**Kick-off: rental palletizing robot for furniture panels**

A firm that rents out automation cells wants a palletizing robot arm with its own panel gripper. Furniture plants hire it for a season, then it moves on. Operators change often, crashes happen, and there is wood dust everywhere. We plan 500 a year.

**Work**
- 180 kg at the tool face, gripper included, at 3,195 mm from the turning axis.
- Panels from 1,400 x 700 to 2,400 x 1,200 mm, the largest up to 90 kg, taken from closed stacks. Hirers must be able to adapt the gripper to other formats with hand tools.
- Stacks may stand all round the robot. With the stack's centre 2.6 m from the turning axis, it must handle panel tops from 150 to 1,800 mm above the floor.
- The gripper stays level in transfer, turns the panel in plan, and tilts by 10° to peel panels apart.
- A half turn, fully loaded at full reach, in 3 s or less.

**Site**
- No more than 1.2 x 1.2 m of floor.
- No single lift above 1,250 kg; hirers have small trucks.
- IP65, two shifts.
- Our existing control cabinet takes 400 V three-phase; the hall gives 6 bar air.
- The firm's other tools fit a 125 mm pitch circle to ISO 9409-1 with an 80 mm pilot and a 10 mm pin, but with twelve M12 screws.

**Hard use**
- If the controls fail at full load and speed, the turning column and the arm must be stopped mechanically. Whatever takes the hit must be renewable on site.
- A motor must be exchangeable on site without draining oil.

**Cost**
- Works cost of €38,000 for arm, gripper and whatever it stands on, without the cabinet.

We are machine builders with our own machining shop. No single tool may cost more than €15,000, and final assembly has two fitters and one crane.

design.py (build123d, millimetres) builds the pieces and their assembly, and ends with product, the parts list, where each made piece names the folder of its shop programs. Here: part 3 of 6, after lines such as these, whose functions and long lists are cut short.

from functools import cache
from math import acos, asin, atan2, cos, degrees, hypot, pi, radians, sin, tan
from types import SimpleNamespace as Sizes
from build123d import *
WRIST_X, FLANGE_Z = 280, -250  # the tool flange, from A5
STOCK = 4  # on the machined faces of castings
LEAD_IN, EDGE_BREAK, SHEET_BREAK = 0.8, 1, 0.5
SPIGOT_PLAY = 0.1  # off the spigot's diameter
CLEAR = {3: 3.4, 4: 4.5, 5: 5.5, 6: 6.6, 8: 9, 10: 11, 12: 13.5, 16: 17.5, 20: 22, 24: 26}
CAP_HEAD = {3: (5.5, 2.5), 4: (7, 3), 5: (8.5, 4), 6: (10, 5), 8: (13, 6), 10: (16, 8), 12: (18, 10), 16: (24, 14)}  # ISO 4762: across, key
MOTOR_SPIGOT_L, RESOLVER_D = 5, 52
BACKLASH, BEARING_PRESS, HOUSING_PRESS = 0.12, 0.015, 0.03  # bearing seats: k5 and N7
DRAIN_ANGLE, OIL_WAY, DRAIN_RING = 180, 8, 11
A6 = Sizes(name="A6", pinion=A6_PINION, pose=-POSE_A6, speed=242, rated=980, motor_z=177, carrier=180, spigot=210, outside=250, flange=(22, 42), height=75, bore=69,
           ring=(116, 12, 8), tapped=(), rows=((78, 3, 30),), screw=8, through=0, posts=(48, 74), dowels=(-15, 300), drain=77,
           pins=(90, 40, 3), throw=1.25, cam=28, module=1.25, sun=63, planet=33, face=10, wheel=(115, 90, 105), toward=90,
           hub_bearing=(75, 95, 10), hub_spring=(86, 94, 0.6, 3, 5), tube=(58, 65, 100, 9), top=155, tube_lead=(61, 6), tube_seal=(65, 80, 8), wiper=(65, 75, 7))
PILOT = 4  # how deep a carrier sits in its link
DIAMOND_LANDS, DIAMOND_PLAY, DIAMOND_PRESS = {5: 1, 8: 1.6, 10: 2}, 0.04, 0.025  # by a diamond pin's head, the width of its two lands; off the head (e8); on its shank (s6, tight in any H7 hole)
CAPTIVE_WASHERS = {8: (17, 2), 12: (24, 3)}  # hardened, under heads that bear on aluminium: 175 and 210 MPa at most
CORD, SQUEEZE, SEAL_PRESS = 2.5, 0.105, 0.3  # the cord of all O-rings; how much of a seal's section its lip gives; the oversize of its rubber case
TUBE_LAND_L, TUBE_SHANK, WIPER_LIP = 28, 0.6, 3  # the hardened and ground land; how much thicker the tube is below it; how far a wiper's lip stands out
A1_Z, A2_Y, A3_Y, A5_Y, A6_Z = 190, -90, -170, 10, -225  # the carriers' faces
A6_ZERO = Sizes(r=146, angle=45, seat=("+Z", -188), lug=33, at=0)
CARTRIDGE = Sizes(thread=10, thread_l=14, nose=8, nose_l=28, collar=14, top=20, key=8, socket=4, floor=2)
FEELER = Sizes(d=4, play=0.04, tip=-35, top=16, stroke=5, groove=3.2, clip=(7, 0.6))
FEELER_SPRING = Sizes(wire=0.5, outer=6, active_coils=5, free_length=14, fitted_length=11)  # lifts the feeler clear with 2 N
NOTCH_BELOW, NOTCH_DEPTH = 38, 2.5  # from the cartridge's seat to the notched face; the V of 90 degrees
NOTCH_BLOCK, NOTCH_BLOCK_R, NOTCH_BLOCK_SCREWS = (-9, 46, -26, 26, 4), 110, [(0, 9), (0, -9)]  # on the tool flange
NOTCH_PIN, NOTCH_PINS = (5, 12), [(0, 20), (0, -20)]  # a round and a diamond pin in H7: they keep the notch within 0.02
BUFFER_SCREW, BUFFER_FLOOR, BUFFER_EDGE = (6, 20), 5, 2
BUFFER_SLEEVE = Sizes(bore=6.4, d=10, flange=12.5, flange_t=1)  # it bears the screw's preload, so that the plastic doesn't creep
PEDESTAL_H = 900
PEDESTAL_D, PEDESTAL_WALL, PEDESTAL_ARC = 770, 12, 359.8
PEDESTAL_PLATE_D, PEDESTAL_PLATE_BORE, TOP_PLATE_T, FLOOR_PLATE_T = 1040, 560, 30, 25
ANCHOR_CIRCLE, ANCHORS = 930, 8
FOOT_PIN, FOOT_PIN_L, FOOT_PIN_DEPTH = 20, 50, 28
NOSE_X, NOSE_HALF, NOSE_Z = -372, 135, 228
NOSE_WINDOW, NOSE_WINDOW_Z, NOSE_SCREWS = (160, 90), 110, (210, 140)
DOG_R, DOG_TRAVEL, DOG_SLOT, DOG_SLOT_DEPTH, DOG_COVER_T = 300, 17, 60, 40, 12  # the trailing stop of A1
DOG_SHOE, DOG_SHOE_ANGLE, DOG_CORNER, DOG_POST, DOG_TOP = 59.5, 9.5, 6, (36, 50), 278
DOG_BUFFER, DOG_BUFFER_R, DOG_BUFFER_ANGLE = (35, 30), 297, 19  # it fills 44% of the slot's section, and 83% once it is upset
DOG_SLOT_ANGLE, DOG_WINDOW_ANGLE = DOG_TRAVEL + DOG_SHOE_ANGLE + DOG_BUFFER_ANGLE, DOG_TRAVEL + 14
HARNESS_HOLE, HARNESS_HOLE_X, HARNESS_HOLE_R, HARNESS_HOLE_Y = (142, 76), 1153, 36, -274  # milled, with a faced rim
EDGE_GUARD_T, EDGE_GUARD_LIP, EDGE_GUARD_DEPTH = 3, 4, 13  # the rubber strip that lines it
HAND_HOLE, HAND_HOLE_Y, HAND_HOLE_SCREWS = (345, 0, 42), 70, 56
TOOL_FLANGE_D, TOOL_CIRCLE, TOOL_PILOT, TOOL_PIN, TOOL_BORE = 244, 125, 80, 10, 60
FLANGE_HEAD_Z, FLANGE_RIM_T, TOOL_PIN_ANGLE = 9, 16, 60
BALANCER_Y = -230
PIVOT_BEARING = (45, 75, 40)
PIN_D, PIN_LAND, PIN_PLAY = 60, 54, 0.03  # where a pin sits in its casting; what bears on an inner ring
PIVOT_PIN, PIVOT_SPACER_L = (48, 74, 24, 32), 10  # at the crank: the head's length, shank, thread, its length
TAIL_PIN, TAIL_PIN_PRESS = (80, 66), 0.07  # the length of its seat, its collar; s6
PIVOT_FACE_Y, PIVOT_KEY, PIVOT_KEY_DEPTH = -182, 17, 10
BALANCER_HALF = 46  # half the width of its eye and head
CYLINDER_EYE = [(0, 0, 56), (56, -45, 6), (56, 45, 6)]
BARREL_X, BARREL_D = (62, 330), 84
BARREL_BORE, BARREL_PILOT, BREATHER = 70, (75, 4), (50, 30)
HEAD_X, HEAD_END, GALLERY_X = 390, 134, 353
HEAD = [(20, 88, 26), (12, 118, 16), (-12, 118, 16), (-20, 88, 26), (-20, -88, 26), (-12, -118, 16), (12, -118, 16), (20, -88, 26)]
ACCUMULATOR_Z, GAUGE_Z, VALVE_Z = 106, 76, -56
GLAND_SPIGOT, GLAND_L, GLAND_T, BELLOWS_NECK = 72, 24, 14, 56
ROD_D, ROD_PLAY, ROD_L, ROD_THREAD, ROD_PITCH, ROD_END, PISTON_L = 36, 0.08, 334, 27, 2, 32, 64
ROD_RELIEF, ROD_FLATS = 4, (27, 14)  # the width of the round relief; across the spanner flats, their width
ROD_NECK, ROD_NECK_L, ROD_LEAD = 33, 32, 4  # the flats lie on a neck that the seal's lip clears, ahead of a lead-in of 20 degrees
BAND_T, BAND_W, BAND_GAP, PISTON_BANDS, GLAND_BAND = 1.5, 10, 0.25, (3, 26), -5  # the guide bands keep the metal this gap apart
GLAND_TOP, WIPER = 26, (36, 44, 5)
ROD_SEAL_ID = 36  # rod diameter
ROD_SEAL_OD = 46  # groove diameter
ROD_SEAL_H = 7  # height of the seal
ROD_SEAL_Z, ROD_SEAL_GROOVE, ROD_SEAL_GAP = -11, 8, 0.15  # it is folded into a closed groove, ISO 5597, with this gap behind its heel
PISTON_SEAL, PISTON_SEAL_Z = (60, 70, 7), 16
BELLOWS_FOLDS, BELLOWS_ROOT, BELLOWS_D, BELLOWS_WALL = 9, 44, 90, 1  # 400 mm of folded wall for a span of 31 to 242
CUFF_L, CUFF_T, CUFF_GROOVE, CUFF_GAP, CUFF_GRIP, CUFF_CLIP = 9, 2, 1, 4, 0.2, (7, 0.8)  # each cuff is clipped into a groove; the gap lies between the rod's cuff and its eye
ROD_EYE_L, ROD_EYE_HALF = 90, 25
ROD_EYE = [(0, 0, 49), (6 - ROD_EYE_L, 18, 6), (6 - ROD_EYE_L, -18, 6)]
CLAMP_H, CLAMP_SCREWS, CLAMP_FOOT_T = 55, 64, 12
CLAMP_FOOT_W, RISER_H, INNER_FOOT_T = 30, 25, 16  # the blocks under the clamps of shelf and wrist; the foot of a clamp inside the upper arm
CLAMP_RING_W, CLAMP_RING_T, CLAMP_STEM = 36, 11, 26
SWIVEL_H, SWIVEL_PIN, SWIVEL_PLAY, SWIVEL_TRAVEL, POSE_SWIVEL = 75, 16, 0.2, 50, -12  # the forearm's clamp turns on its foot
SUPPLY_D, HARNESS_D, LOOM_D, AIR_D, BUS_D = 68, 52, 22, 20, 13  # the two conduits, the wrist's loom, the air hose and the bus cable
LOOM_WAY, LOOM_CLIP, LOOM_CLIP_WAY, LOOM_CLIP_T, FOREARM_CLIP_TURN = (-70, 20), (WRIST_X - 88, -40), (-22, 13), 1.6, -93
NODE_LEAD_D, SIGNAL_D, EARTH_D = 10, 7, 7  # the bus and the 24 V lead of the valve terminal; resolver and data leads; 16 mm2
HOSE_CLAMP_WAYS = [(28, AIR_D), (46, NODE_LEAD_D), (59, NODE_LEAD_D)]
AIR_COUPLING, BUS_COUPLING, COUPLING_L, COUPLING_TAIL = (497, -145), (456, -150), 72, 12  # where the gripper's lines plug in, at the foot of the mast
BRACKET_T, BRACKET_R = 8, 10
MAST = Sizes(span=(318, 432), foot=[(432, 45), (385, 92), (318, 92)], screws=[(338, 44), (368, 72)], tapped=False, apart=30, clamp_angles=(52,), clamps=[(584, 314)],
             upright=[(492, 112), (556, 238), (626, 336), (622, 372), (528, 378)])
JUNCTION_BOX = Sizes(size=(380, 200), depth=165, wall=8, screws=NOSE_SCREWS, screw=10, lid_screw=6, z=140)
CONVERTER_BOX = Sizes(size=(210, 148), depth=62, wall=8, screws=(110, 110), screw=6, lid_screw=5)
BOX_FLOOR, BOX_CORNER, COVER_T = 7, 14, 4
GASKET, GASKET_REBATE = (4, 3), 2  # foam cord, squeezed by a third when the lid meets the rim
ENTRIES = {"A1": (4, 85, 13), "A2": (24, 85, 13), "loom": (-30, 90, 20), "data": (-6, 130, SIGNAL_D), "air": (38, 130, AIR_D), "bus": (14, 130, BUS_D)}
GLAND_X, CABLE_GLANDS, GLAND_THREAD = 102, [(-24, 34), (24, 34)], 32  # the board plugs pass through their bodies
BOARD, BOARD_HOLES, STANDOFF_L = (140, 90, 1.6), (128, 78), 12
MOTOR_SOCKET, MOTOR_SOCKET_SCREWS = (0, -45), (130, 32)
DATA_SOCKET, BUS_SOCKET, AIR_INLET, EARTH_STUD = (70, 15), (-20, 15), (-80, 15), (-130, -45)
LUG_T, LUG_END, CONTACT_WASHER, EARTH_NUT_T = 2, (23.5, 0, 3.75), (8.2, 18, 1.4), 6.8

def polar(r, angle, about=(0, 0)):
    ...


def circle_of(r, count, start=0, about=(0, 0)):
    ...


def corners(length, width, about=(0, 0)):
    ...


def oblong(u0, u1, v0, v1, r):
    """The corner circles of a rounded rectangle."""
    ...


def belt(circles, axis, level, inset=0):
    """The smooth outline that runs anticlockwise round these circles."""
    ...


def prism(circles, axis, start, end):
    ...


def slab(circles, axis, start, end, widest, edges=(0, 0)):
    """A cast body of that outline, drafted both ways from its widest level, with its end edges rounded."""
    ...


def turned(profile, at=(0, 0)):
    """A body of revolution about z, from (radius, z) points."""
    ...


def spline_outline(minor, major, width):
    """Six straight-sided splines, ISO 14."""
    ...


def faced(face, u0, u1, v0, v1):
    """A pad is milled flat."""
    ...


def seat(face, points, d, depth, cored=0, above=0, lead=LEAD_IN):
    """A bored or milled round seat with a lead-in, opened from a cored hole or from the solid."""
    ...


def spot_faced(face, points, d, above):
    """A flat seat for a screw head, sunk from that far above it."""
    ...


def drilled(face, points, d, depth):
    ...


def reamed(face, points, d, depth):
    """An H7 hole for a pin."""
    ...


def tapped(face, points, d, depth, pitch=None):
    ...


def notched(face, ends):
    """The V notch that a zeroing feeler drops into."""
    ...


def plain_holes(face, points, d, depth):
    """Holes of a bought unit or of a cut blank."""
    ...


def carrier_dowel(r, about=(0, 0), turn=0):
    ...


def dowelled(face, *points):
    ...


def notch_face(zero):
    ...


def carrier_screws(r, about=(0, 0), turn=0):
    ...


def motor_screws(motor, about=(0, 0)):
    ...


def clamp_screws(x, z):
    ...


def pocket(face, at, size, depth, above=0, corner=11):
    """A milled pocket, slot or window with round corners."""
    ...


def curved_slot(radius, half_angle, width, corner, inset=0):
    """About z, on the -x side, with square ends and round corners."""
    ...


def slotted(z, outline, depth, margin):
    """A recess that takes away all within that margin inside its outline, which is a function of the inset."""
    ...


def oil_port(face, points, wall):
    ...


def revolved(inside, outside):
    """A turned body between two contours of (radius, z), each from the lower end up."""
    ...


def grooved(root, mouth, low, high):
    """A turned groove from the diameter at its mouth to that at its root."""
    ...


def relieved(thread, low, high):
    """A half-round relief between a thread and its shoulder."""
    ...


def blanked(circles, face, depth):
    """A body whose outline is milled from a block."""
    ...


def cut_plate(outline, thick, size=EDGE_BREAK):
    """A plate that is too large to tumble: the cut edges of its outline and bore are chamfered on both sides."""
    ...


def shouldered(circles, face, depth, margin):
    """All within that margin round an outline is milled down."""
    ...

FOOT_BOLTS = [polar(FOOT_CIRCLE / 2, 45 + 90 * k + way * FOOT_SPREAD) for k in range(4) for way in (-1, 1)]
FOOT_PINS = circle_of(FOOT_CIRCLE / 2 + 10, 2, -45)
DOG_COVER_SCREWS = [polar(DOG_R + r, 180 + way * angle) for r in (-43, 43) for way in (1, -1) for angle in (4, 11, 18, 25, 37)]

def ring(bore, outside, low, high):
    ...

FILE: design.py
TOOL_SCREWS, TOOL_PIN_AT = circle_of(TOOL_CIRCLE / 2, 12, 15), polar(TOOL_CIRCLE / 2, TOOL_PIN_ANGLE)
NOTCH_BLOCK_AT = Rot(0, 0, A6_ZERO.angle - A6_ZERO.at) * Pos(NOTCH_BLOCK_R, 0, FLANGE_RIM_T)


def make_tool_flange():
    floor, rim, pilot = A6_Z - FLANGE_Z, TOOL_FLANGE_D / 2, A6.carrier / 2
    with BuildPart() as flange:
        revolved([(TOOL_PILOT / 2 + LEAD_IN, 0), (TOOL_PILOT / 2, LEAD_IN), (TOOL_PILOT / 2, 8), (TOOL_BORE / 2, 8), (TOOL_BORE / 2, floor), (pilot, floor), (pilot, floor + PILOT - LEAD_IN), (pilot + LEAD_IN, floor + PILOT)],
                 [(rim - 1, 0), (rim, 1), (rim, FLANGE_RIM_T - 1), (rim - 1, FLANGE_RIM_T), (pilot + 6, FLANGE_RIM_T), (pilot + 6, floor + PILOT)])
        spot_faced(("-Z", FLANGE_HEAD_Z), carrier_screws(A6), 14, FLANGE_HEAD_Z)
        drilled(("-Z", FLANGE_HEAD_Z), carrier_screws(A6), CLEAR[A6.screw], floor - FLANGE_HEAD_Z + 1)
        tapped(("-Z", 0), TOOL_SCREWS, 12, floor + 4)
        reamed(("-Z", 0), [TOOL_PIN_AT], TOOL_PIN, 12)
        dowelled(("+Z", floor), carrier_dowel(A6))
        drilled(("+Z", floor), [polar(A6.drain, DRAIN_ANGLE)], OIL_WAY, floor - FLANGE_RIM_T / 2 + 1)  # with the next two, the drain of A6
        drilled(("-X", -rim), [(0, FLANGE_RIM_T / 2)], OIL_WAY - 1, rim - A6.drain)
        tapped(("-X", -rim), [(0, FLANGE_RIM_T / 2)], 10, 12, pitch=1)
        tapped(("+Z", FLANGE_RIM_T), [tuple((NOTCH_BLOCK_AT * Pos(*p)).position) for p in NOTCH_BLOCK_SCREWS], 5, 10)
        reamed(("+Z", FLANGE_RIM_T), [tuple((NOTCH_BLOCK_AT * Pos(*p)).position) for p in NOTCH_PINS], NOTCH_PIN[0], NOTCH_PIN[1] / 2 + 1)
    return flange.part


# ================================================================ Zeroing
NOTCH_BLOCK_T = notch_face(A6_ZERO)[1] - FLANGE_Z - FLANGE_RIM_T
FEELER_CLIPS = (-CARTRIDGE.nose_l - FEELER.clip[1], CARTRIDGE.floor + FEELER_SPRING.fitted_length)  # the lower is the stop, the upper the spring's seat


def make_cartridge():
    """Guides the feeler; the service gauge goes on its collar."""
    c = CARTRIDGE
    nose, thread, collar = c.nose / 2, c.thread / 2, c.collar / 2
    with BuildPart() as cartridge:
        revolved([(0, -c.nose_l), (0, c.top)],
                 [(nose - 0.4, -c.nose_l), (nose, 0.4 - c.nose_l), (nose, -c.thread_l), (thread, 1 - c.thread_l), (thread, 0), (collar, 0), (collar, c.top - 1), (collar - 1, c.top)])
        grooved(7.8, c.thread, -3, 0)
        reamed(("-Z", -c.nose_l), [(0, 0)], FEELER.d, c.nose_l + c.floor + 1)
        spot_faced(("+Z", c.floor), [(0, 0)], c.key, c.top - c.floor)
        with BuildSketch(Plane.XY.offset(c.top)):
            RegularPolygon(c.key / 2 + 0.05, 6, major_radius=False)
        extrude(amount=-c.socket, mode=Mode.SUBTRACT)
    return cartridge.part


def make_feeler():
    """Its cone meets both flanks of the notch at the end of its stroke."""
    f = FEELER
    r, flat = (f.d - f.play) / 2, f.tip - f.stroke + NOTCH_BELOW + NOTCH_DEPTH
    with BuildPart() as feeler:
        revolved([(0, f.tip), (0, f.top)], [(flat, f.tip), (r, f.tip + r - flat), (r, f.top - 0.3), (r - 0.3, f.top)])
        for z in FEELER_CLIPS:
            grooved(f.groove, 2 * r, z, z + f.clip[1] + 0.05)  # DIN 6799
    return feeler.part


def make_feeler_spring():
    return make_ring(FEELER_SPRING.outer - 2 * FEELER_SPRING.wire, FEELER_SPRING.outer, FEELER_SPRING.fitted_length)


def make_notch_block():
    top = ("+Z", NOTCH_BLOCK_T)
    with BuildPart() as block:
        blanked(oblong(*NOTCH_BLOCK), top, NOTCH_BLOCK_T)
        drilled(top, NOTCH_BLOCK_SCREWS, CLEAR[5], NOTCH_BLOCK_T + 1)
        reamed(top, NOTCH_PINS, NOTCH_PIN[0], NOTCH_BLOCK_T + 1)
        notched(top, [(NOTCH_BLOCK[0] - 4, 0), (NOTCH_BLOCK[1] + 4, 0)])
    return block.part


# ================================================================ Servo motors (bought units)
def motor_bearing_levels(m):
    return 8, m.stator[3] + 16


def socket_spots(m):
    """Where the power plug and the resolver plug meet their sockets."""
    return [(m.body / 2 + 8 + thread / 2, way * (thread / 2 + 8), m.brake[0] - 42) for way, (thread, _) in zip((1, -1), m.plugs)]


def make_motor_housing(m):
    (_, stator, start, end), (race, width), (front, rear) = m.stator, m.bearing, motor_bearing_levels(m)
    spigot, groove, half, back = (m.spigot - 0.12) / 2, m.o_ring / 2 + 1.25, m.body / 2, m.brake[0] - 2
    with BuildPart() as housing:
        with BuildSketch():
            RectangleRounded(m.square, m.square, m.screw + 2)
        extrude(amount=m.flange)
        for low, high, flats in ((m.flange, back - 2, m.body - 6), (start - 14, end + 10, m.body), (end + 14, back, m.body),
                                 (back - 4, m.length - 8, m.cap - 6), (back + 4, m.resolver[0] - 6, m.cap), (m.resolver[0] - 2, m.length, m.cap)):
            with BuildSketch(Plane.XY.offset(low)) as section:
                Rectangle(flats, flats)
                Rectangle(*[flats + m.circle - CAP_HEAD[m.screw][0] - 4 - m.body] * 2, rotation=45, mode=Mode.INTERSECT)
                fillet(section.vertices(), 12)
            extrude(amount=high - low)
        fillet(housing.faces().sort_by(Axis.Z)[-1].edges(), 8)
        add(turned([(0, 0), (spigot, 0), (spigot, 0.5 - MOTOR_SPIGOT_L), (spigot - 0.5, 0.1 - MOTOR_SPIGOT_L), (0, 0.1 - MOTOR_SPIGOT_L)]))
        add(prism(oblong(half - 10, half + 14 + m.plugs[0][0], -15 - m.plugs[1][0], 15 + m.plugs[0][0], 12), "Z", socket_spots(m)[0][2], back - 4))
        for at, (thread, _) in zip(socket_spots(m), m.plugs):
            plain_holes(("-Z", at[2]), [at], thread, 14)
        plain_holes(("+Z", m.flange), motor_screws(m), CLEAR[m.screw], m.flange)
        add(ring(2 * groove - 3.4, 2 * groove + 3.4, -6, 2 - MOTOR_SPIGOT_L), mode=Mode.SUBTRACT)
        add(turned([(0, -6), (m.nose / 2, -6), (m.nose / 2, front), (race / 2, front), (race / 2, front + width), (stator / 2, front + width), (stator / 2, rear),
                    (race / 2, rear), (race / 2, m.brake[0]), (m.cap / 2 - 11, m.brake[0]), (m.cap / 2 - 11, m.resolver[0]), (RESOLVER_D / 2, m.resolver[0]),
                    (RESOLVER_D / 2, m.length - 8), (0, m.length - 8)]), mode=Mode.SUBTRACT)
    return housing.part


def make_stator(m):
    bore, outside, start, end = m.stator
    with BuildPart() as stator:
        add(ring(bore, outside, start, end))
        add(ring(bore + 6, outside - 12, start - 10, end + 10))  # the winding's heads
    return stator.part


def make_rotor(m):
    (minor, major, width), (bore, _, start, end), shaft = m.spline, m.stator, m.shaft / 2 - 0.03
    with BuildPart() as rotor:
        add(turned([(0, 2), (shaft, 2), (shaft, start), (bore / 2 - 1, start), (bore / 2 - 1, end), (shaft, end), (shaft, m.brake[1] + 2), (8, m.brake[1] + 2), (8, m.resolver[1]), (0, m.resolver[1])]))
        add(ring(0, m.shaft + 8, motor_bearing_levels(m)[0] + m.bearing[1] + 0.05, motor_bearing_levels(m)[1] - 0.05))
        extrude(Face(Wire.make_polygon([(x, y, -m.shaft_l) for x, y in spline_outline(minor - 0.3, major - 0.3, width - 0.06)])), m.shaft_l + 3, dir=(0, 0, 1))
        if m.rotor_holes:  # punched in the laminations, they keep mass and inertia low
            radius, count, d = m.rotor_holes
            plain_holes(("+Z", end), circle_of(radius, count), d, end - start)
    return rotor.part

def make_brake(m):
    """Spring-applied, released by 24 V: magnet body, armature and disc."""
    low, high = m.brake
    with BuildPart() as brake:
        add(ring(m.shaft + 1, m.cap - 22, low, high))
        add([ring(m.cap - 32, m.cap, z, z + 2) for z in (high - 16, high - 8)], mode=Mode.SUBTRACT)
    return brake.part


def make_resolver(m):
    with BuildPart() as resolver:
        add(ring(17, RESOLVER_D, *m.resolver))
    return resolver.part


def make_ring(bore, outside, height):
    with BuildPart() as part:
        add(ring(bore, outside, 0, height))
    return part.part


def make_plug(thread, length):
    """A keyed round plug with a coupling nut; the cable leaves toward -z."""
    r = thread / 2
    with BuildPart() as plug:
        add(turned([(0, 11), (r, 11), (r, 0), (r + 2, 0), (r + 2, -18), (r + 0.5, -20), (r + 0.5, 12 - length), (0.9 * r, 6 - length), (0.9 * r, -length), (0, -length)]))
    return plug.part


# ================================================================ Standard parts
@cache
def make_cap_screw(d, length):  # ISO 4762
    head, key = CAP_HEAD[d]
    with BuildPart() as screw:
        add(turned([(0, -length), (d / 2 - 0.5, -length), (d / 2, 0.5 - length), (d / 2, 0), (head / 2, 0), (head / 2, 0.9 * d), (head / 2 - 0.1 * d, d), (0, d)]))
        with BuildSketch(Plane.XY.offset(d)):
            RegularPolygon(key / 2, 6, major_radius=False)
        extrude(amount=-0.55 * d, mode=Mode.SUBTRACT)
    return screw.part


def make_washer_screw(d, length):  # ISO 4762 with a captive washer, which bears on z = 0
    across, thick = CAPTIVE_WASHERS[d]
    with BuildPart() as screw:
        add(make_cap_screw(d, length).moved(Pos(0, 0, thick)))
        add(ring(0, across, 0, thick))
    return screw.part


def make_button_screw(d, length):  # ISO 7380
    head, height = 0.875 * d, 0.55 * d
    with BuildPart() as screw:
        add(turned([(0, -length), (d / 2, -length), (d / 2, 0), (head, 0), (head, d / 8), (0.7 * d, 0.4 * d), (0.4 * d, height), (0, height)]))
        with BuildSketch(Plane.XY.offset(height)):
            RegularPolygon(d / 4 + 0.5, 6, major_radius=False)
        extrude(amount=-0.32 * d, mode=Mode.SUBTRACT)
    return screw.part


def make_fitting(thread, length, flats, height, above=(), bore=0):
    """A bought part with a thread below z = 0, a hexagon on it, and round sections (radius."""
    with BuildPart() as fitting:
        with BuildSketch():
            RegularPolygon(flats / 2, 6, major_radius=False)
        extrude(amount=height)
        add(ring(0, thread, -length, 0))
        if above:
            add(turned([(0, height), (above[0][0], height), *above, (0, above[-1][1])]))
        if bore:
            Hole(bore / 2)
    return fitting.part


GLAND_WAYS = [polar(6, angle) for angle in (210, 90, 330)]


def make_cable_gland():
    """Its slit insert closes round three leads once their plugs are through."""
    with BuildPart() as gland:
        add(make_fitting(GLAND_THREAD, 8, 36, 6, [(16, 10), (18, 10), (18, 24), (14, 28)]))
        plain_holes(("+Z", 28), GLAND_WAYS, SIGNAL_D, 36)
    return gland.part


def make_standoff():
    with BuildPart() as standoff:
        add(make_fitting(3, 6, 5.5, STANDOFF_L))
        plain_holes(("+Z", STANDOFF_L), [(0, 0)], 3, 7)
    return standoff.part


def make_oil_plug():  # DIN 908 M16 x 1.5
    with BuildPart() as plug:
        add(turned([(0, -12), (8, -12), (8, 0), (10.5, 0), (10.5, 3), (0, 3)]))
        with BuildSketch(Plane.XY.offset(3)):
            RegularPolygon(4, 6, major_radius=False)
        extrude(amount=-7.5, mode=Mode.SUBTRACT)
    return plug.part


def make_taper_plug():
    with BuildPart() as plug:
        add(ring(0, 10, -8, 0))
        with BuildSketch():
            RegularPolygon(2.5, 6, major_radius=False)
        extrude(amount=-4, mode=Mode.SUBTRACT)
    return plug.part


def make_eye_bolt():  # DIN 580 M16
    with BuildPart() as bolt:
        add(turned([(0, -27), (8, -27), (8, 0), (17.5, 0), (17.5, 6), (12, 12), (0, 12)]))
        with Locations((0, 0, 32)):
            Torus(24.5, 7, rotation=(90, 0, 0))
    return bolt.part


def make_sealed_bearing(bore, outside, width):
    step = (outside - bore) / 4
    with BuildPart() as bearing:
        add(ring(bore, outside, 0, width))
        add([ring(bore + step, outside - step, z - 1, z + 1) for z in (0, width)], mode=Mode.SUBTRACT)
    return bearing.part


def make_inner_ring(bore, outside, width):
    """With the rolling elements, which run in the outer ring's groove."""
    race, groove = (bore + (outside - bore) * 0.3) / 2, (outside - (outside - bore) * 0.2) / 2 - 0.04
    with BuildPart() as inner:
        add(turned([(bore / 2 + 0.6, 0), (race, 0), (race, width / 4), (groove, width / 4), (groove, 3 * width / 4), (race, 3 * width / 4), (race, width), (bore / 2, width), (bore / 2, 0.6)]))
    return inner.part


def make_outer_ring(bore, outside, width):
    with BuildPart() as outer:
        add(ring(outside - (outside - bore) * 0.3, outside, 0, width))
        add(ring(0, outside - (outside - bore) * 0.2, width / 4 - 0.04, 3 * width / 4 + 0.04), mode=Mode.SUBTRACT)
    return outer.part


def make_lip_seal(shaft, outside, width):
    """Its open side faces the oil at z = 0."""
    a, b, lip = shaft / 2, (outside + SEAL_PRESS) / 2, (shaft - SQUEEZE * (outside - shaft)) / 2
    with BuildPart() as seal:
        add(turned([(b, 0), (b, width), (a + 0.8, width), (lip, width / 3), (lip, 1), (a + 1.5, 1), (a + 2, width - 2), (b - 1.5, width - 2), (b - 1.5, 0)]))
    return seal.part


def make_dust_wiper(shaft, outside, width):
    """Its case ends flush with the casting, and its lip stands above it. Grease fills the room between it and the oil seal."""
    a, b, lip, top = shaft / 2, (outside + SEAL_PRESS) / 2, (shaft - SQUEEZE * (outside - shaft)) / 2, width + WIPER_LIP
    with BuildPart() as wiper:
        add(turned([(b - 0.6, 0), (b, 1), (b, width), (a + 2.5, width), (a + 0.8, top), (lip, top), (lip, top - 1), (a + 1, width - 1), (a + 1, 0)]))
    return wiper.part


def make_wave_spring(bore, outside, sheet, height, waves):
    """At its working height; its lower crests lie on z = 0."""
    rise, steps = (height - sheet) / 2, 12 * waves
    rim = lambda d: Edge.make_spline([(*polar(d / 2, 360 * k / steps), rise + rise * cos(2 * pi * k * waves / steps)) for k in range(steps)], periodic=True)
    with BuildPart() as spring:
        extrude(Face.make_surface_from_curves(rim(bore), rim(outside)), sheet, dir=(0, 0, 1))
    return spring.part


def make_o_ring(bore):
    with BuildPart() as o_ring:
        Torus(bore / 2 + CORD / 2, CORD / 2)
    return o_ring.part


def make_circlip(groove, thick):  # DIN 471
    with BuildPart() as clip:
        with BuildSketch():
            Circle(groove / 2 + groove / 9)
            with Locations((groove / 2 + 3, 0)):
                RectangleRounded(6, 14, 1.5)
                Rectangle(12, 3, mode=Mode.SUBTRACT)
                with GridLocations(0, 8.5, 1, 2):
                    Circle(1.1, mode=Mode.SUBTRACT)
            Circle(groove / 2, mode=Mode.SUBTRACT)
        extrude(amount=thick)
    return clip.part


def make_e_clip():  # DIN 6799
    with BuildPart() as clip:
        with BuildSketch():
            Circle(FEELER.clip[0] / 2)
            Circle(FEELER.groove / 2, mode=Mode.SUBTRACT)
            Rectangle(FEELER.clip[0], 0.85 * FEELER.groove, align=(Align.MIN, Align.CENTER), mode=Mode.SUBTRACT)
        extrude(amount=FEELER.clip[1])
    return clip.part


def make_earth_lug():
    """A crimped ring terminal; its lead leaves toward +x."""
    end, _, tube = LUG_END
    with BuildPart() as lug:
        add(prism([(0, 0, 6.5), (11, 0, 3.5)], "Z", 0, LUG_T))
        add(prism([(0, tube + 0.1, tube)], "X", end - 11, end))
        plain_holes(("+Z", LUG_T), [(0, 0)], 8.4, LUG_T)
    return lug.part


def make_coupling(d, bore):
    """Both halves of a bulkhead coupling, plugged together along z; the thread lies below z = 0."""
    r, end = d / 2, COUPLING_L
    with BuildPart() as coupling:
        add(make_fitting(20, COUPLING_TAIL, 27, 8, [(r - 3, 18), (r, 20), (r, 42), (r - 4, 44), (r - 4, 48), (r - 3, 48), (r - 3, end)]))
        with BuildSketch(Plane.XY.offset(end - 18)):
            RegularPolygon(r - 2, 6, major_radius=False)
        extrude(amount=10)
        Hole(bore / 2)
    return coupling.part


def make_nut(thread, flats, height):
    with BuildPart() as nut:
        with BuildSketch():
            RegularPolygon(flats / 2, 6, major_radius=False)
            Circle(thread / 2, mode=Mode.SUBTRACT)
        extrude(amount=height)
    return nut.part


def make_flatted_pin():
    """The second locating pin: it clocks the base, and leaves the distance between the pins free."""
    with BuildPart() as pin:
        add(ring(0, FOOT_PIN - 0.03, 0, FOOT_PIN_L))
        with BuildSketch(Plane.XY.offset(FOOT_PIN_DEPTH)), GridLocations(FOOT_PIN + 6, 0, 2, 1):
            Rectangle(FOOT_PIN - 2, FOOT_PIN)
        extrude(amount=FOOT_PIN_L, mode=Mode.SUBTRACT)
    return pin.part


def make_diamond_pin(d, length, head, shoulder=0):
    """Clocks a piece that a pilot or a round pin locates. Its head, from z = 0, bears on two lands and is relieved along x, toward that pilot."""
    r, shank, land = (d + shoulder - DIAMOND_PLAY) / 2, (d + DIAMOND_PRESS) / 2, DIAMOND_LANDS[d + shoulder] / 2
    crest, neck = (r * r - land * land) ** 0.5, head if shoulder else head + 0.5
    with BuildPart() as pin:
        add(turned([(0, 0), (r - 0.6, 0), (r, 1.5), (r, neck), (shank, neck), (shank, length - 1), (shank - 0.4, length), (0, length)]))
        with BuildSketch(), PolarLocations(0, 2):
            Polygon((land, -crest), (d, -crest), (d, crest), (land, crest), (0.4 * d, 0), align=None)
        extrude(amount=neck, mode=Mode.SUBTRACT)
    return pin.part


def make_loom_clip(screw):
    """A rubber-lined P-clip; the loom runs along y."""
    half = screw + 2
    with BuildPart() as clip:
        add(prism([(*LOOM_CLIP_WAY, LOOM_D / 2 + 1.8)], "Y", -half, half))
        add(prism(oblong(LOOM_CLIP_WAY[0], half, 1 - half, half - 1, 3), "Z", 0, LOOM_CLIP_T))
        plain_holes(("+Y", half), [LOOM_CLIP_WAY], LOOM_D, 2 * half)
        plain_holes(("+Z", LOOM_CLIP_T), [(0, 0)], CLEAR[screw], LOOM_CLIP_T)
    return clip.part


def make_conduit_ring(conduit, height=0):
    """Two half shells, shut by their ears round a conduit that runs along x."""
    outside = conduit / 2 + CLAMP_RING_T
    with BuildPart() as shells:
        with BuildSketch(Plane.YZ), Locations((0, height)):
            Circle(outside)
            RectangleRounded(2 * outside + 32, 24, 6)
            Circle(conduit / 2, mode=Mode.SUBTRACT)
        extrude(amount=CLAMP_RING_W / 2, both=True)
    return shells.part


def make_conduit_clamp(conduit):
    """A hinged clamp on a foot; the conduit runs along x."""
    shells = make_conduit_ring(conduit, CLAMP_H)
    with BuildPart() as clamp:
        with BuildSketch():
            SlotCenterToCenter(CLAMP_SCREWS, CLAMP_FOOT_W)
        extrude(amount=CLAMP_FOOT_T)
        Box(CLAMP_RING_W, CLAMP_STEM, CLAMP_H - conduit / 2 - 2, align=(Align.CENTER, Align.CENTER, Align.MIN))
        add(shells)
        plain_holes(("-Z", 0), clamp_screws(0, 0), CLEAR[8], CLAMP_FOOT_T)
    return clamp.part


def make_swivel_foot():
    """It bears the pivot of the forearm's clamp, and holds the loom at its side."""
    with BuildPart() as foot:
        with BuildSketch():
            SlotCenterToCenter(CLAMP_SCREWS, CLAMP_FOOT_W)
        extrude(amount=CLAMP_FOOT_T)
        with BuildSketch(Plane.YZ):
            with Locations(LOOM_WAY):
                Circle(LOOM_D / 2 + 5)
            Rectangle(-LOOM_WAY[0], CLAMP_FOOT_T, align=(Align.MAX, Align.MIN))
            with Locations(LOOM_WAY):
                Circle(LOOM_D / 2, mode=Mode.SUBTRACT)
        extrude(amount=CLAMP_RING_W / 2, both=True)
        plain_holes(("-Z", 0), clamp_screws(0, 0), CLEAR[8], CLAMP_FOOT_T)
        plain_holes(("-Z", 0), [(0, 0)], SWIVEL_PIN, CLAMP_FOOT_T)
    return foot.part


def make_forearm_clamp():
    """A hinged clamp on a pivot."""
    shells = make_conduit_ring(SUPPLY_D, SWIVEL_H)
    with BuildPart() as clamp:
        with BuildSketch(Plane.XY.offset(CLAMP_FOOT_T)):
            Circle(CLAMP_STEM / 2)
        extrude(amount=SWIVEL_H - SUPPLY_D / 2 - CLAMP_FOOT_T - 2)
        with BuildSketch(Plane.XY.offset(CLAMP_FOOT_T)):
            Circle((SWIVEL_PIN - SWIVEL_PLAY) / 2)
        extrude(amount=1 - CLAMP_FOOT_T)
        add(shells)
    return clamp.part


def make_inner_clamp():
    """Holds the harness inside the upper arm. The screws of the clamp outside go through the wall into the nuts of its foot."""
    with BuildPart() as clamp:
        with BuildSketch():
            SlotCenterToCenter(CLAMP_SCREWS, CLAMP_FOOT_W)
        extrude(amount=INNER_FOOT_T)
        with BuildSketch(Plane.YZ.offset(-CLAMP_SCREWS / 2)):
            Rectangle(26, CLAMP_H, align=(Align.CENTER, Align.MIN))
            with Locations((0, CLAMP_H)):
                Circle(HARNESS_D / 2 + 8)
                Circle(HARNESS_D / 2, mode=Mode.SUBTRACT)
        extrude(amount=CLAMP_FOOT_W / 2 - 1, both=True)
        plain_holes(("-Z", 0), clamp_screws(0, 0), 8, INNER_FOOT_T)
    return clamp.part


HOSE_CLAMP_SCREWS = circle_of(MAST.apart / 2, 2, 90)


def make_hose_clamp():
    """A split clamp for the air hose and two leads, which run along x."""
    with BuildPart() as clamp:
        add(prism(oblong(-17, 17, -32, 32, 5), "Z", 0, 70))
        for z, d in HOSE_CLAMP_WAYS:
            plain_holes(("+X", 17), [(0, z)], d, 34)
        plain_holes(("-Z", 0), HOSE_CLAMP_SCREWS, 8, 14)
    return clamp.part


def make_edge_guard():
    """An angle strip that is laid round the harness's hole; its lip lies on z = 0."""
    (a, b), t = (size / 2 for size in HARNESS_HOLE), EDGE_GUARD_T
    outline = lambda grow: oblong(-a - grow, a + grow, -b - grow, b + grow, HARNESS_HOLE_R + grow)
    with BuildPart() as guard:
        add(prism(outline(0), "Z", -EDGE_GUARD_DEPTH, 0))
        add(prism(outline(EDGE_GUARD_LIP), "Z", 0, t))
        add(prism(outline(-t), "Z", -EDGE_GUARD_DEPTH, t), mode=Mode.SUBTRACT)
        fillet(guard.faces().sort_by(Axis.Z)[-1].inner_wires()[0].edges(), t)
    return guard.part


def make_slot_nut():  # slot 8, M8; its shoulders lie on z = 0
    with BuildPart() as nut:
        with BuildSketch(Plane.YZ.offset(-8)):
            Polygon((-6.75, 0), (-6.75, -4), (-4.35, -6.4), (4.35, -6.4), (6.75, -4), (6.75, 0), (3.9, 0), (3.9, 1.2), (-3.9, 1.2), (-3.9, 0), align=None)
        extrude(amount=22)
        Hole(4)
    return nut.part


# ================================================================ Pedestal and stops
def pedestal_ring():
    return Face(Wire.make_circle(PEDESTAL_PLATE_D / 2), [Wire.make_circle(PEDESTAL_PLATE_BORE / 2)])


def make_floor_plate():
    with BuildPart() as plate:
        cut_plate(pedestal_ring(), FLOOR_PLATE_T)
        drilled(("+Z", FLOOR_PLATE_T), circle_of(ANCHOR_CIRCLE / 2, ANCHORS, 22.5), CLEAR[20], FLOOR_PLATE_T + 1)
    return plate.part


def make_pedestal_tube():
    """Rolled from plate; the gap is its welded seam."""
    with BuildPart() as tube:
        with BuildSketch(Plane.XZ), Locations((PEDESTAL_D / 2, 0)):
            Rectangle(PEDESTAL_WALL, PEDESTAL_H - FLOOR_PLATE_T - TOP_PLATE_T, align=(Align.MAX, Align.MIN))
        revolve(axis=-Axis.Z, revolution_arc=PEDESTAL_ARC)
    return tube.part


def make_top_plate():
    with BuildPart() as plate:
        cut_plate(pedestal_ring(), TOP_PLATE_T)
        tapped(("+Z", TOP_PLATE_T), FOOT_BOLTS, 24, TOP_PLATE_T + 6)
        reamed(("+Z", TOP_PLATE_T), FOOT_PINS, FOOT_PIN, FOOT_PIN_DEPTH)
    return plate.part


def make_stop_dog():
    """The turntable's lug pushes its post; its long shoe, under the cover, keeps it from tipping."""
    top, (a, b) = ("+Z", DOG_TOP - NOSE_Z + DOG_SLOT_DEPTH), (size / 2 for size in DOG_POST)
    inner, outer = (DOG_R + way * (DOG_SHOE / 2 - DOG_CORNER) for way in (-1, 1))
    corner = lambda r, way: (*polar(r, 180 + way * (DOG_SHOE_ANGLE - degrees(asin(DOG_CORNER / r))), (DOG_R, 0)), DOG_CORNER)
    with BuildPart() as dog:
        blanked([corner(inner, -1), corner(outer, -1), (DOG_R, 0, outer + DOG_CORNER - 0.05), corner(outer, 1), corner(inner, 1), (DOG_R, 0, DOG_CORNER - inner + 0.05)], top, top[1])
        shouldered(oblong(-a, a, -b, b, 8), top, DOG_TOP - NOSE_Z + 0.5, 36)
    return dog.part


def make_dog_cover():
    """One half; the other is the same, turned over. In one piece it couldn't come out from under the turntable's rim."""
    with BuildPart() as cover:
        extrude(Face(curved_slot(DOG_R, DOG_SLOT_ANGLE + 3, 120, 45), [curved_slot(DOG_R, DOG_WINDOW_ANGLE, DOG_POST[0] + 4, 8)]), DOG_COVER_T, dir=(0, 0, 1))
        split(bisect_by=Plane.XZ.offset(0.5), keep=Keep.TOP)
        drilled(("+Z", DOG_COVER_T), [p for p in DOG_COVER_SCREWS if p[1] < 0], CLEAR[10], DOG_COVER_T + 1)
    return cover.part


def make_dog_buffer():
    """A bar along y; its mitred ends lie flat on the dog's shoe and on the end of the slot."""
    (width, height), slope = DOG_BUFFER, tan(radians(DOG_BUFFER_ANGLE / 2))
    with BuildPart() as buffer:
        with BuildSketch():
            Polygon(*((x, way * (DOG_BUFFER_R - x) * slope) for x, way in corners(width, 2)), align=None)
        extrude(amount=height / 2, both=True)
    return buffer.part


def make_buffer(d, length):
    """The head of its screw lies deeper than a hit upsets it."""
    with BuildPart() as buffer:
        revolved([(0, 0), (0, length)], [(d / 2, 0), (d / 2, length - BUFFER_EDGE), (d / 2 - BUFFER_EDGE, length)])
        spot_faced(("+Z", BUFFER_FLOOR), [(0, 0)], BUFFER_SLEEVE.flange + 0.5, length - BUFFER_FLOOR)
        drilled(("-Z", 0), [(0, 0)], BUFFER_SLEEVE.d + 0.2, BUFFER_FLOOR + 1)
    return buffer.part


def make_buffer_sleeve():
    s = BUFFER_SLEEVE
    with BuildPart() as sleeve:
        add(ring(s.bore, s.d, 0, BUFFER_FLOOR))
        add(ring(s.bore, s.flange, BUFFER_FLOOR, BUFFER_FLOOR + s.flange_t))
    return sleeve.part


# ================================================================ Balancer
GLAND_SCREWS = corners(60, 76)
BELLOWS_Z = GLAND_T + 0.5
EYE_COVER_T, EYE_COVER_SCREWS = BALANCER_HALF - PIVOT_BEARING[2] / 2, circle_of(14, 4, 45)
HAND_COVER_D, HAND_COVER_SCREWS = 134, circle_of(HAND_HOLE_SCREWS, 4, 45)


def make_hand_hole_cover():
    with BuildPart() as cover:
        with BuildSketch():
            Circle(HAND_COVER_D / 2)
            with Locations(*HAND_COVER_SCREWS):
                Circle(CLEAR[6] / 2, mode=Mode.SUBTRACT)
        extrude(amount=COVER_T)
    return cover.part


def bearing_eye(outline, half):
    blanked(outline, ("-Y", -half), 2 * half)
    seat(("-Y", -half), [(0, 0)], PIVOT_BEARING[1] - HOUSING_PRESS, half + PIVOT_BEARING[2] / 2)
    seat(("-Y", PIVOT_BEARING[2] / 2), [(0, 0)], PIVOT_BEARING[1] - 7, half - PIVOT_BEARING[2] / 2 + 0.5, lead=0)


def make_cylinder_eye():
    with BuildPart() as eye:
        bearing_eye(CYLINDER_EYE, BALANCER_HALF)
        seat(("+X", BARREL_X[0]), [(0, 0)], *BARREL_PILOT)
        tapped(("+Y", BALANCER_HALF), [BREATHER], 8, 32)  # with the next hole, it vents the room behind the piston
        drilled(("+X", BARREL_X[0]), [(12, BREATHER[1])], 5, BARREL_X[0] - BREATHER[0])
    return eye.part


def make_rod_eye():
    with BuildPart() as eye:
        bearing_eye(ROD_EYE, ROD_EYE_HALF)
        tapped(("-X", -ROD_EYE_L), [(0, 0)], ROD_THREAD, ROD_END + 5, ROD_PITCH)
    return eye.part


def make_barrel():
    """Each end has a pilot, which also backs the root of its bevel weld. The hone runs out in the wider ends of the bore."""
    length, bore, pilot, deep = BARREL_X[1] - BARREL_X[0], BARREL_BORE / 2, (BARREL_PILOT[0] - 0.05) / 2, BARREL_PILOT[1]
    inside, outside = [(bore + 0.5, -deep), (bore + 0.5, -1), (bore, 1)], [(pilot, -deep), (pilot, 0), (BARREL_D / 2, 5)]
    with BuildPart() as barrel:
        revolved(*(end + [(r, length - z) for r, z in end[::-1]] for end in (inside, outside)))
    return barrel.part


def make_cylinder_head():
    front, back, side = ("+X", HEAD_X), ("-X", BARREL_X[1]), ("-Y", -BALANCER_HALF)
    with BuildPart() as head:
        blanked(HEAD, front, HEAD_X - BARREL_X[1])
        seat(front, [(0, 0)], GLAND_SPIGOT, HEAD_X - BARREL_X[1] + 0.5)
        tapped(front, GLAND_SCREWS, 10, 19)
        seat(back, [(0, 0)], *BARREL_PILOT)
        tapped(back, [(0, way * ACCUMULATOR_Z) for way in (1, -1)], 18, 16, pitch=1.5)
        for end in (("+Z", HEAD_END), ("-Z", -HEAD_END)):
            oil_port(end, [(GALLERY_X, 0)], HEAD_END - GLAND_SPIGOT / 2 + 2)
        drilled(side, [(GALLERY_X, GAUGE_Z), (GALLERY_X, VALVE_Z)], 6, BALANCER_HALF - 4)
        tapped(side, [(GALLERY_X, GAUGE_Z), (GALLERY_X, VALVE_Z)], 14, 15, pitch=1.5)
    return head.part


def make_gland():
    spigot, bore, wiper, neck, top = (GLAND_SPIGOT - SPIGOT_PLAY) / 2, ROD_D / 2 + ROD_SEAL_GAP, WIPER[1] / 2, BELLOWS_NECK / 2, GLAND_TOP
    with BuildPart() as gland:
        revolved([(bore + LEAD_IN, -GLAND_L), (bore, LEAD_IN - GLAND_L), (bore, top - WIPER[2]), (wiper, top - WIPER[2]), (wiper, top - 0.5), (wiper + 0.5, top)],
                 [(spigot - 1, -GLAND_L), (spigot, 3 - GLAND_L), (spigot, 0), (59, 0), (59, GLAND_T - 1), (58, GLAND_T), (neck, GLAND_T), (neck, top - 0.5), (neck - 0.5, top)])
        grooved(2 * spigot - 4, 2 * spigot, -GLAND_L / 2 - 1.7, -GLAND_L / 2 + 1.7)
        grooved(ROD_SEAL_OD, 2 * bore, ROD_SEAL_Z - ROD_SEAL_GROOVE, ROD_SEAL_Z)
        grooved(ROD_D + 2 * BAND_T, 2 * bore, GLAND_BAND, GLAND_BAND + BAND_W + 0.2)
        grooved(BELLOWS_NECK - 2 * CUFF_GROOVE, BELLOWS_NECK, BELLOWS_Z, BELLOWS_Z + CUFF_L)
        drilled(("+Z", GLAND_T), GLAND_SCREWS, CLEAR[10], GLAND_T + 1)
    return gland.part


def make_piston():
    """Its long skirt meets the gland before the seal leaves the barrel."""
    r = BARREL_BORE / 2 - BAND_GAP
    with BuildPart() as piston:
        revolved([(0, 0), (0, PISTON_L)], [(r - 1, 0), (r, 2), (r, PISTON_L - 1), (r - 1, PISTON_L)])
        grooved(PISTON_SEAL[0], 2 * r, PISTON_SEAL_Z, PISTON_SEAL_Z + PISTON_SEAL[2] + 0.5)
        for z in PISTON_BANDS:
            grooved(BARREL_BORE - ROD_PLAY - 2 * BAND_T, 2 * r, z, z + BAND_W + 0.2)
        drilled(("-Z", 0), circle_of(22, 2), 8, 8)  # for a pin spanner
        tapped(("+Z", PISTON_L), [(0, 0)], ROD_THREAD, ROD_END + 5, ROD_PITCH)
    return piston.part


def make_piston_rod():
    r, thread, neck, step = (ROD_D - ROD_PLAY) / 2, ROD_THREAD / 2, ROD_NECK / 2, ROD_L - ROD_NECK_L
    with BuildPart() as rod:
        revolved([(0, -ROD_END), (0, ROD_L + ROD_END)],
                 [(thread - 2, -ROD_END), (thread, 2 - ROD_END), (thread, 0), (r, 0), (r, step - ROD_LEAD), (neck, step), (neck, ROD_L),
                  (thread, ROD_L), (thread, ROD_L + ROD_END - 2), (thread - 2, ROD_L + ROD_END)])
        relieved(ROD_THREAD, -ROD_RELIEF, 0)
        relieved(ROD_THREAD, ROD_L, ROD_L + ROD_RELIEF)
        grooved(ROD_NECK - 2 * CUFF_GROOVE, ROD_NECK, ROD_L - CUFF_GAP - CUFF_L, ROD_L - CUFF_GAP)
        for face in (("+X", ROD_FLATS[0] / 2), ("-X", -ROD_FLATS[0] / 2)):
            pocket(face, (0, step + 2 + ROD_FLATS[1] / 2), (ROD_NECK, ROD_FLATS[1]), 0, above=neck - ROD_FLATS[0] / 2, corner=5)
    return rod.part


def make_guide_band(bore):
    """A slit strip that is laid round in its groove."""
    with BuildPart() as band:
        add(ring(bore, bore + 2 * BAND_T, 0, BAND_W))
        Box(bore, 3, 3 * BAND_W, align=(Align.MIN, Align.CENTER, Align.CENTER), mode=Mode.SUBTRACT)
    return band.part


def make_rod_seal_seal():
    r, w = ROD_SEAL_ID / 2, (ROD_SEAL_OD - ROD_SEAL_ID) / 2
    m = r + w / 2
    with BuildPart() as seal:
        with BuildSketch(Plane.XZ):
            with BuildLine():  # heel, outer lip, the open U, inner lip; the flanks stand back behind the lips
                Polyline((m, 0.55 * ROD_SEAL_H), (m - 0.2 * w, ROD_SEAL_H), (r + 0.12 * w, ROD_SEAL_H), (r, 0.82 * ROD_SEAL_H), (r + 0.05 * w, 0.4 * ROD_SEAL_H), (r + 0.02 * w, 0.06 * ROD_SEAL_H), (r + 0.07 * w, 0),
                         (r + 0.93 * w, 0), (r + 0.98 * w, 0.06 * ROD_SEAL_H), (r + 0.95 * w, 0.4 * ROD_SEAL_H), (r + w, 0.82 * ROD_SEAL_H), (r + 0.88 * w, ROD_SEAL_H), (m + 0.2 * w, ROD_SEAL_H), (m, 0.55 * ROD_SEAL_H))
            make_face()
            fillet(vertices().sort_by(lambda v: abs(v.X - m) + abs(v.Z - 0.55 * ROD_SEAL_H))[0], 0.1 * w)
        revolve(axis=Axis.Z)
    return seal.part


def make_rod_wiper(bore, outside, width):
    return make_ring(bore - SQUEEZE * (outside - bore), outside + SEAL_PRESS, width)


def make_piston_seal():
    bore, outside, width = PISTON_SEAL
    return make_ring(bore, outside + SQUEEZE * (outside - bore), width)


def make_pivot_pin():
    """Its head sits in the crank's near cheek, and clamps the bearing's inner ring and the spacer against the far one."""
    height, shank, thread, length = PIVOT_PIN
    head, r, end = PIN_D - PIN_PLAY, (PIVOT_BEARING[0] - PIN_PLAY) / 2, -shank - length
    with BuildPart() as pin:
        revolved([(0, end), (0, height)], [(thread / 2 - 2, end), (thread / 2, end + 2), (thread / 2, -shank), (r - 1, -shank), (r, 2 - shank), (r, 0), (head / 2, 0), (head / 2, height - 1), (head / 2 - 1, height)])
        grooved(thread - 4.4, thread, -shank - 6, -shank)
        drilled(("+Z", height), [(0, 0)], PIVOT_KEY, 14)
        with BuildSketch(Plane.XY.offset(height)):
            RegularPolygon(PIVOT_KEY / 2 + 0.05, 6, major_radius=False)
        extrude(amount=-PIVOT_KEY_DEPTH, mode=Mode.SUBTRACT)
    return pin.part


def make_tail_pin():
    """Pressed into the turntable up to its collar. At 53 kN it is bent with 120 MPa, and presses its seat with 85."""
    (length, collar), shoulder = TAIL_PIN, PIVOT_FACE_Y - BALANCER_Y - PIVOT_BEARING[2] / 2
    r, land, journal, end = (PIN_D + TAIL_PIN_PRESS) / 2, PIN_LAND / 2, (PIVOT_BEARING[0] - PIN_PLAY) / 2, shoulder + PIVOT_BEARING[2] - 0.5
    with BuildPart() as pin:
        revolved([(0, -length), (0, end)],
                 [(r - 1, -length), (r, 3 - length), (r, 0), (collar / 2, 0), (collar / 2, shoulder - 2), (land, shoulder - 2), (land, shoulder), (journal, shoulder), (journal, end - 2), (journal - 1, end)])
        tapped(("+Z", end), EYE_COVER_SCREWS, 6, 16)
    return pin.part


def make_eye_cover():
    """Closes the cylinder's eye, and clamps the bearing's inner ring on the tail pin."""
    r = PIVOT_BEARING[1] / 2 - 0.5
    with BuildPart() as cover:
        revolved([(0, 0), (0, EYE_COVER_T)], [(PIN_LAND / 2, 0), (PIN_LAND / 2, 14), (r, 14), (r, EYE_COVER_T - 1), (r - 1, EYE_COVER_T)])
        drilled(("+Z", EYE_COVER_T), EYE_COVER_SCREWS, CLEAR[6], EYE_COVER_T + 1)
    return cover.part


def make_accumulator():
    """A diaphragm accumulator of 0.75 litres, with its gas valve on top."""
    with BuildPart() as vessel:
        with Locations((0, 0, 84)):
            Cylinder(53, 140)
        fillet(vessel.edges().filter_by(GeomType.CIRCLE), 40)
        add(ring(100, 109, 80, 88))  # the seam
        add(ring(0, 22, 150, 170))
        add(make_fitting(18, 12, 32, 16))
        add(turned([(0, -13), (5, -13), (5, 22), (30, 30), (47, 54), (47, 114), (30, 138), (0, 146)]), mode=Mode.SUBTRACT)
    return vessel.part


def make_bellows(length):
    """The cuff that lies in the gland's groove, and the folds."""
    neck, cuff = (d / 2 - CUFF_GROOVE - CUFF_GRIP for d in (BELLOWS_NECK, ROD_NECK))
    w, root, crest, bead = BELLOWS_WALL, BELLOWS_ROOT / 2, BELLOWS_D / 2, BELLOWS_NECK / 2
    start, end = GLAND_TOP - BELLOWS_Z + 0.5, length - CUFF_L + w
    level = lambda k: start + (end - start) * k / (2 * BELLOWS_FOLDS)
    inside = [p for k in range(1, 2 * BELLOWS_FOLDS) for p in ([(crest - w, level(k))] if k % 2 else [(root, level(k) - w), (root, level(k) + w)])]
    outside = [p for k in range(1, 2 * BELLOWS_FOLDS) for p in ([(crest, level(k) - w), (crest, level(k) + w)] if k % 2 else [(root + w, level(k))])]
    with BuildPart() as bellows:
        add(turned([(neck, 0), (neck, CUFF_L), (bead, CUFF_L), (bead, start + w), *inside, (cuff + CUFF_T, end - w),
                    (cuff + CUFF_T, end), *outside[::-1], (bead + CUFF_T, start), (bead + CUFF_T, CUFF_L - w), (neck + CUFF_T, CUFF_L - w), (neck + CUFF_T, 0)]))
    return bellows.part


def make_bellows_cuff():
    """The end of the bellows that travels with the rod."""
    bore = ROD_NECK - 2 * (CUFF_GROOVE + CUFF_GRIP)
    return make_ring(bore, bore + 2 * CUFF_T, CUFF_L)


def make_cuff_clip(neck):
    """A stepless ear clip, pinched shut on the cuff in that neck's groove; it lies about z = 0."""
    bore, (width, thick) = neck / 2 - CUFF_GROOVE + CUFF_T - 2 * CUFF_GRIP, CUFF_CLIP
    with BuildPart() as clip:
        with BuildSketch():
            Circle(bore + thick)
            with Locations((0, -bore - 2)):
                RectangleRounded(8, 4.5, 1.5)
                RectangleRounded(8 - 2 * thick, 2, 0.7, mode=Mode.SUBTRACT)
            Circle(bore, mode=Mode.SUBTRACT)
        extrude(amount=width / 2, both=True)
    return clip.part


# ================================================================ Boxes and board
def lid_screws(box):
    return corners(box.size[0] - 22, box.size[1] - 22)


def box_room(box):
    """The outline of a box's inside, which passes inboard of the lid's screws."""
    a, b = (size / 2 - box.wall for size in box.size)
    quarter = [(a - 8, b - 26, 8), (a - 5, b - 5, -10), (a - 26, b - 8, 8)]
    half = quarter + [(-x, y, r) for x, y, r in quarter[::-1]]
    return half + [(-x, -y, r) for x, y, r in half]


def box_form(box):
    (length, width), rim = box.size, box.depth + STOCK
    outside = slab(oblong(-length / 2, length / 2, -width / 2, width / 2, BOX_CORNER), "Z", -3, rim, box.depth + 1)
    return outside, [slab(box_room(box), "Z", BOX_FLOOR + 2, rim + 40, box.depth + 1, (2, 0))]

def machined_box(box):
    outside, rooms = box_form(box)
    add(outside)
    add(rooms, mode=Mode.SUBTRACT)
    for face in (("+Z", box.depth), ("-Z", 0)):
        faced(face, *(way * (size / 2 + 6) for size in box.size for way in (-1, 1)))
    slotted(box.depth, lambda inset: belt(box_room(box), "Z", 0, inset - GASKET[0] - 0.5), GASKET_REBATE, GASKET[0])
    tapped(("+Z", box.depth), lid_screws(box), box.lid_screw, 15)
    spot_faced(("+Z", BOX_FLOOR), corners(*box.screws), 2 * box.screw, 3)
    drilled(("-Z", 0), corners(*box.screws), CLEAR[box.screw], BOX_FLOOR + 3)


def make_junction_box():
    with BuildPart() as box:
        machined_box(JUNCTION_BOX)
        pocket(("-Z", 0), (0, NOSE_WINDOW_Z - JUNCTION_BOX.z), NOSE_WINDOW, BOX_FLOOR + 3, corner=16)
    return box.part


def make_converter_box():
    with BuildPart() as box:
        machined_box(CONVERTER_BOX)
        spot_faced(("+Z", BOX_FLOOR), corners(*BOARD_HOLES), 8, 3)
        tapped(("-Z", 0), corners(*BOARD_HOLES), 3, BOX_FLOOR + 3)
        spot_faced(("+X", GLAND_X), CABLE_GLANDS, GLAND_THREAD + 12, 4)
        tapped(("+X", GLAND_X), CABLE_GLANDS, GLAND_THREAD, 10, pitch=1.5)
    return box.part


def make_gasket(box):
    level = box.depth - GASKET_REBATE
    with BuildPart() as gasket:
        extrude(Face(belt(box_room(box), "Z", level, -GASKET[0]), [belt(box_room(box), "Z", level)]), GASKET[1], dir=(0, 0, 1))
    return gasket.part


def make_entry_plate():
    """A slit rubber plate that fills the junction box's window, and grips and seals each line."""
    (a, b), v = (size / 2 for size in NOSE_WINDOW), NOSE_WINDOW_Z - JUNCTION_BOX.z
    with BuildPart() as plate:
        for grow, low, high in ((SEAL_PRESS, 0.5, BOX_FLOOR + 2), (4, BOX_FLOOR + 2, BOX_FLOOR + 5)):
            add(prism(oblong(-a - grow, a + grow, v - b - grow, v + b + grow, 16 + grow), "Z", low, high))
        for y, z, d in ENTRIES.values():
            plain_holes(("+Z", high), [(-y, z - JUNCTION_BOX.z)], d, high)
    return plate.part


def make_lid(box):
    with BuildPart() as lid:
        with BuildSketch():
            RectangleRounded(*box.size, BOX_CORNER)
            with Locations(*lid_screws(box)):
                Circle(CLEAR[box.lid_screw] / 2, mode=Mode.SUBTRACT)
        extrude(amount=COVER_T)
    return lid.part


def make_connector_panel():
    top = ("+Z", COVER_T)
    with BuildPart() as panel:
        with BuildSketch(mode=Mode.PRIVATE) as outline:
            RectangleRounded(*JUNCTION_BOX.size, BOX_CORNER)
        cut_plate(outline.face(), COVER_T, SHEET_BREAK)
        plain_holes(top, lid_screws(JUNCTION_BOX), CLEAR[JUNCTION_BOX.lid_screw], COVER_T)
        with BuildSketch():
            with Locations(MOTOR_SOCKET):
                RectangleRounded(112, 36, 4)  # the cut-out of a size 24 B heavy-duty connector
            with Locations(DATA_SOCKET, BUS_SOCKET, AIR_INLET):
                Circle(10.2)
        extrude(amount=COVER_T, mode=Mode.SUBTRACT)
        tapped(top, corners(*MOTOR_SOCKET_SCREWS, MOTOR_SOCKET), 4, COVER_T + 2)
        tapped(top, [EARTH_STUD], 8, COVER_T + 3)
    return panel.part


def make_motor_socket():
    with BuildPart() as socket:
        add(prism(oblong(-70, 70, -22, 22, 4), "Z", 0, 5))
        add(prism(oblong(-59, 59, -20, 20, 5), "Z", 5, 29))
        add(prism(oblong(-55, 55, -17, 17, 4), "Z", -14, 0))
        add(prism(oblong(-55, 55, -16, 16, 3), "Z", 16, 29), mode=Mode.SUBTRACT)
        plain_holes(("+Z", 5), corners(*MOTOR_SOCKET_SCREWS), CLEAR[4], 5)
    return socket.part


def make_converter_board():
    with BuildPart() as board:
        with BuildSketch():
            Rectangle(*BOARD[:2])
            with GridLocations(*BOARD_HOLES, 2, 2):
                Circle(1.6, mode=Mode.SUBTRACT)
        extrude(amount=BOARD[2])
    return board.part


# ================================================================ Brackets
def leg_outline(span, points):
    """One leg of a bracket, from the end of the bend outward, with its free corners rounded."""
    root = BRACKET_T + BRACKET_R
    face = Face(Wire.make_polygon([(span[0], root), (span[1], root), *points]))
    return face.fillet_2d(8, [v for v in face.vertices() if v.Y > root + 1])


def clamp_holes(b):
    return [p for at, angle in zip(b.clamps, b.clamp_angles) for p in circle_of(b.apart / 2, 2, angle, at)]


def make_bracket(b):
    """The foot lies on z = 0 and the upright on y = 0."""
    root = BRACKET_T + BRACKET_R
    with BuildPart() as bracket:
        extrude(leg_outline(b.span, b.foot), BRACKET_T, dir=(0, 0, 1))
        extrude(Plane.XZ * leg_outline(b.span, b.upright), BRACKET_T, dir=(0, 1, 0))
        with BuildSketch(Plane.YZ.offset(b.span[0])), Locations((root, root)):
            Circle(root)
            Circle(BRACKET_R, mode=Mode.SUBTRACT)
            Rectangle(root, root, align=Align.MAX, mode=Mode.INTERSECT)
        extrude(amount=b.span[1] - b.span[0])
        plain_holes(("+Z", BRACKET_T), b.screws, CLEAR[10], BRACKET_T)
        if b.tapped:
            tapped(("-Y", 0), clamp_holes(b), 8, BRACKET_T + 3)
        else:
            drilled(("-Y", 0), clamp_holes(b), CLEAR[8], BRACKET_T + 1)
    return bracket.part


def make_clamp_riser():
    with BuildPart() as riser:
        Box(CLAMP_SCREWS + CLAMP_FOOT_W, CLAMP_FOOT_W, RISER_H)
        drilled(("+Z", RISER_H / 2), clamp_screws(0, 0), CLEAR[8], RISER_H + 1)
    return riser.part
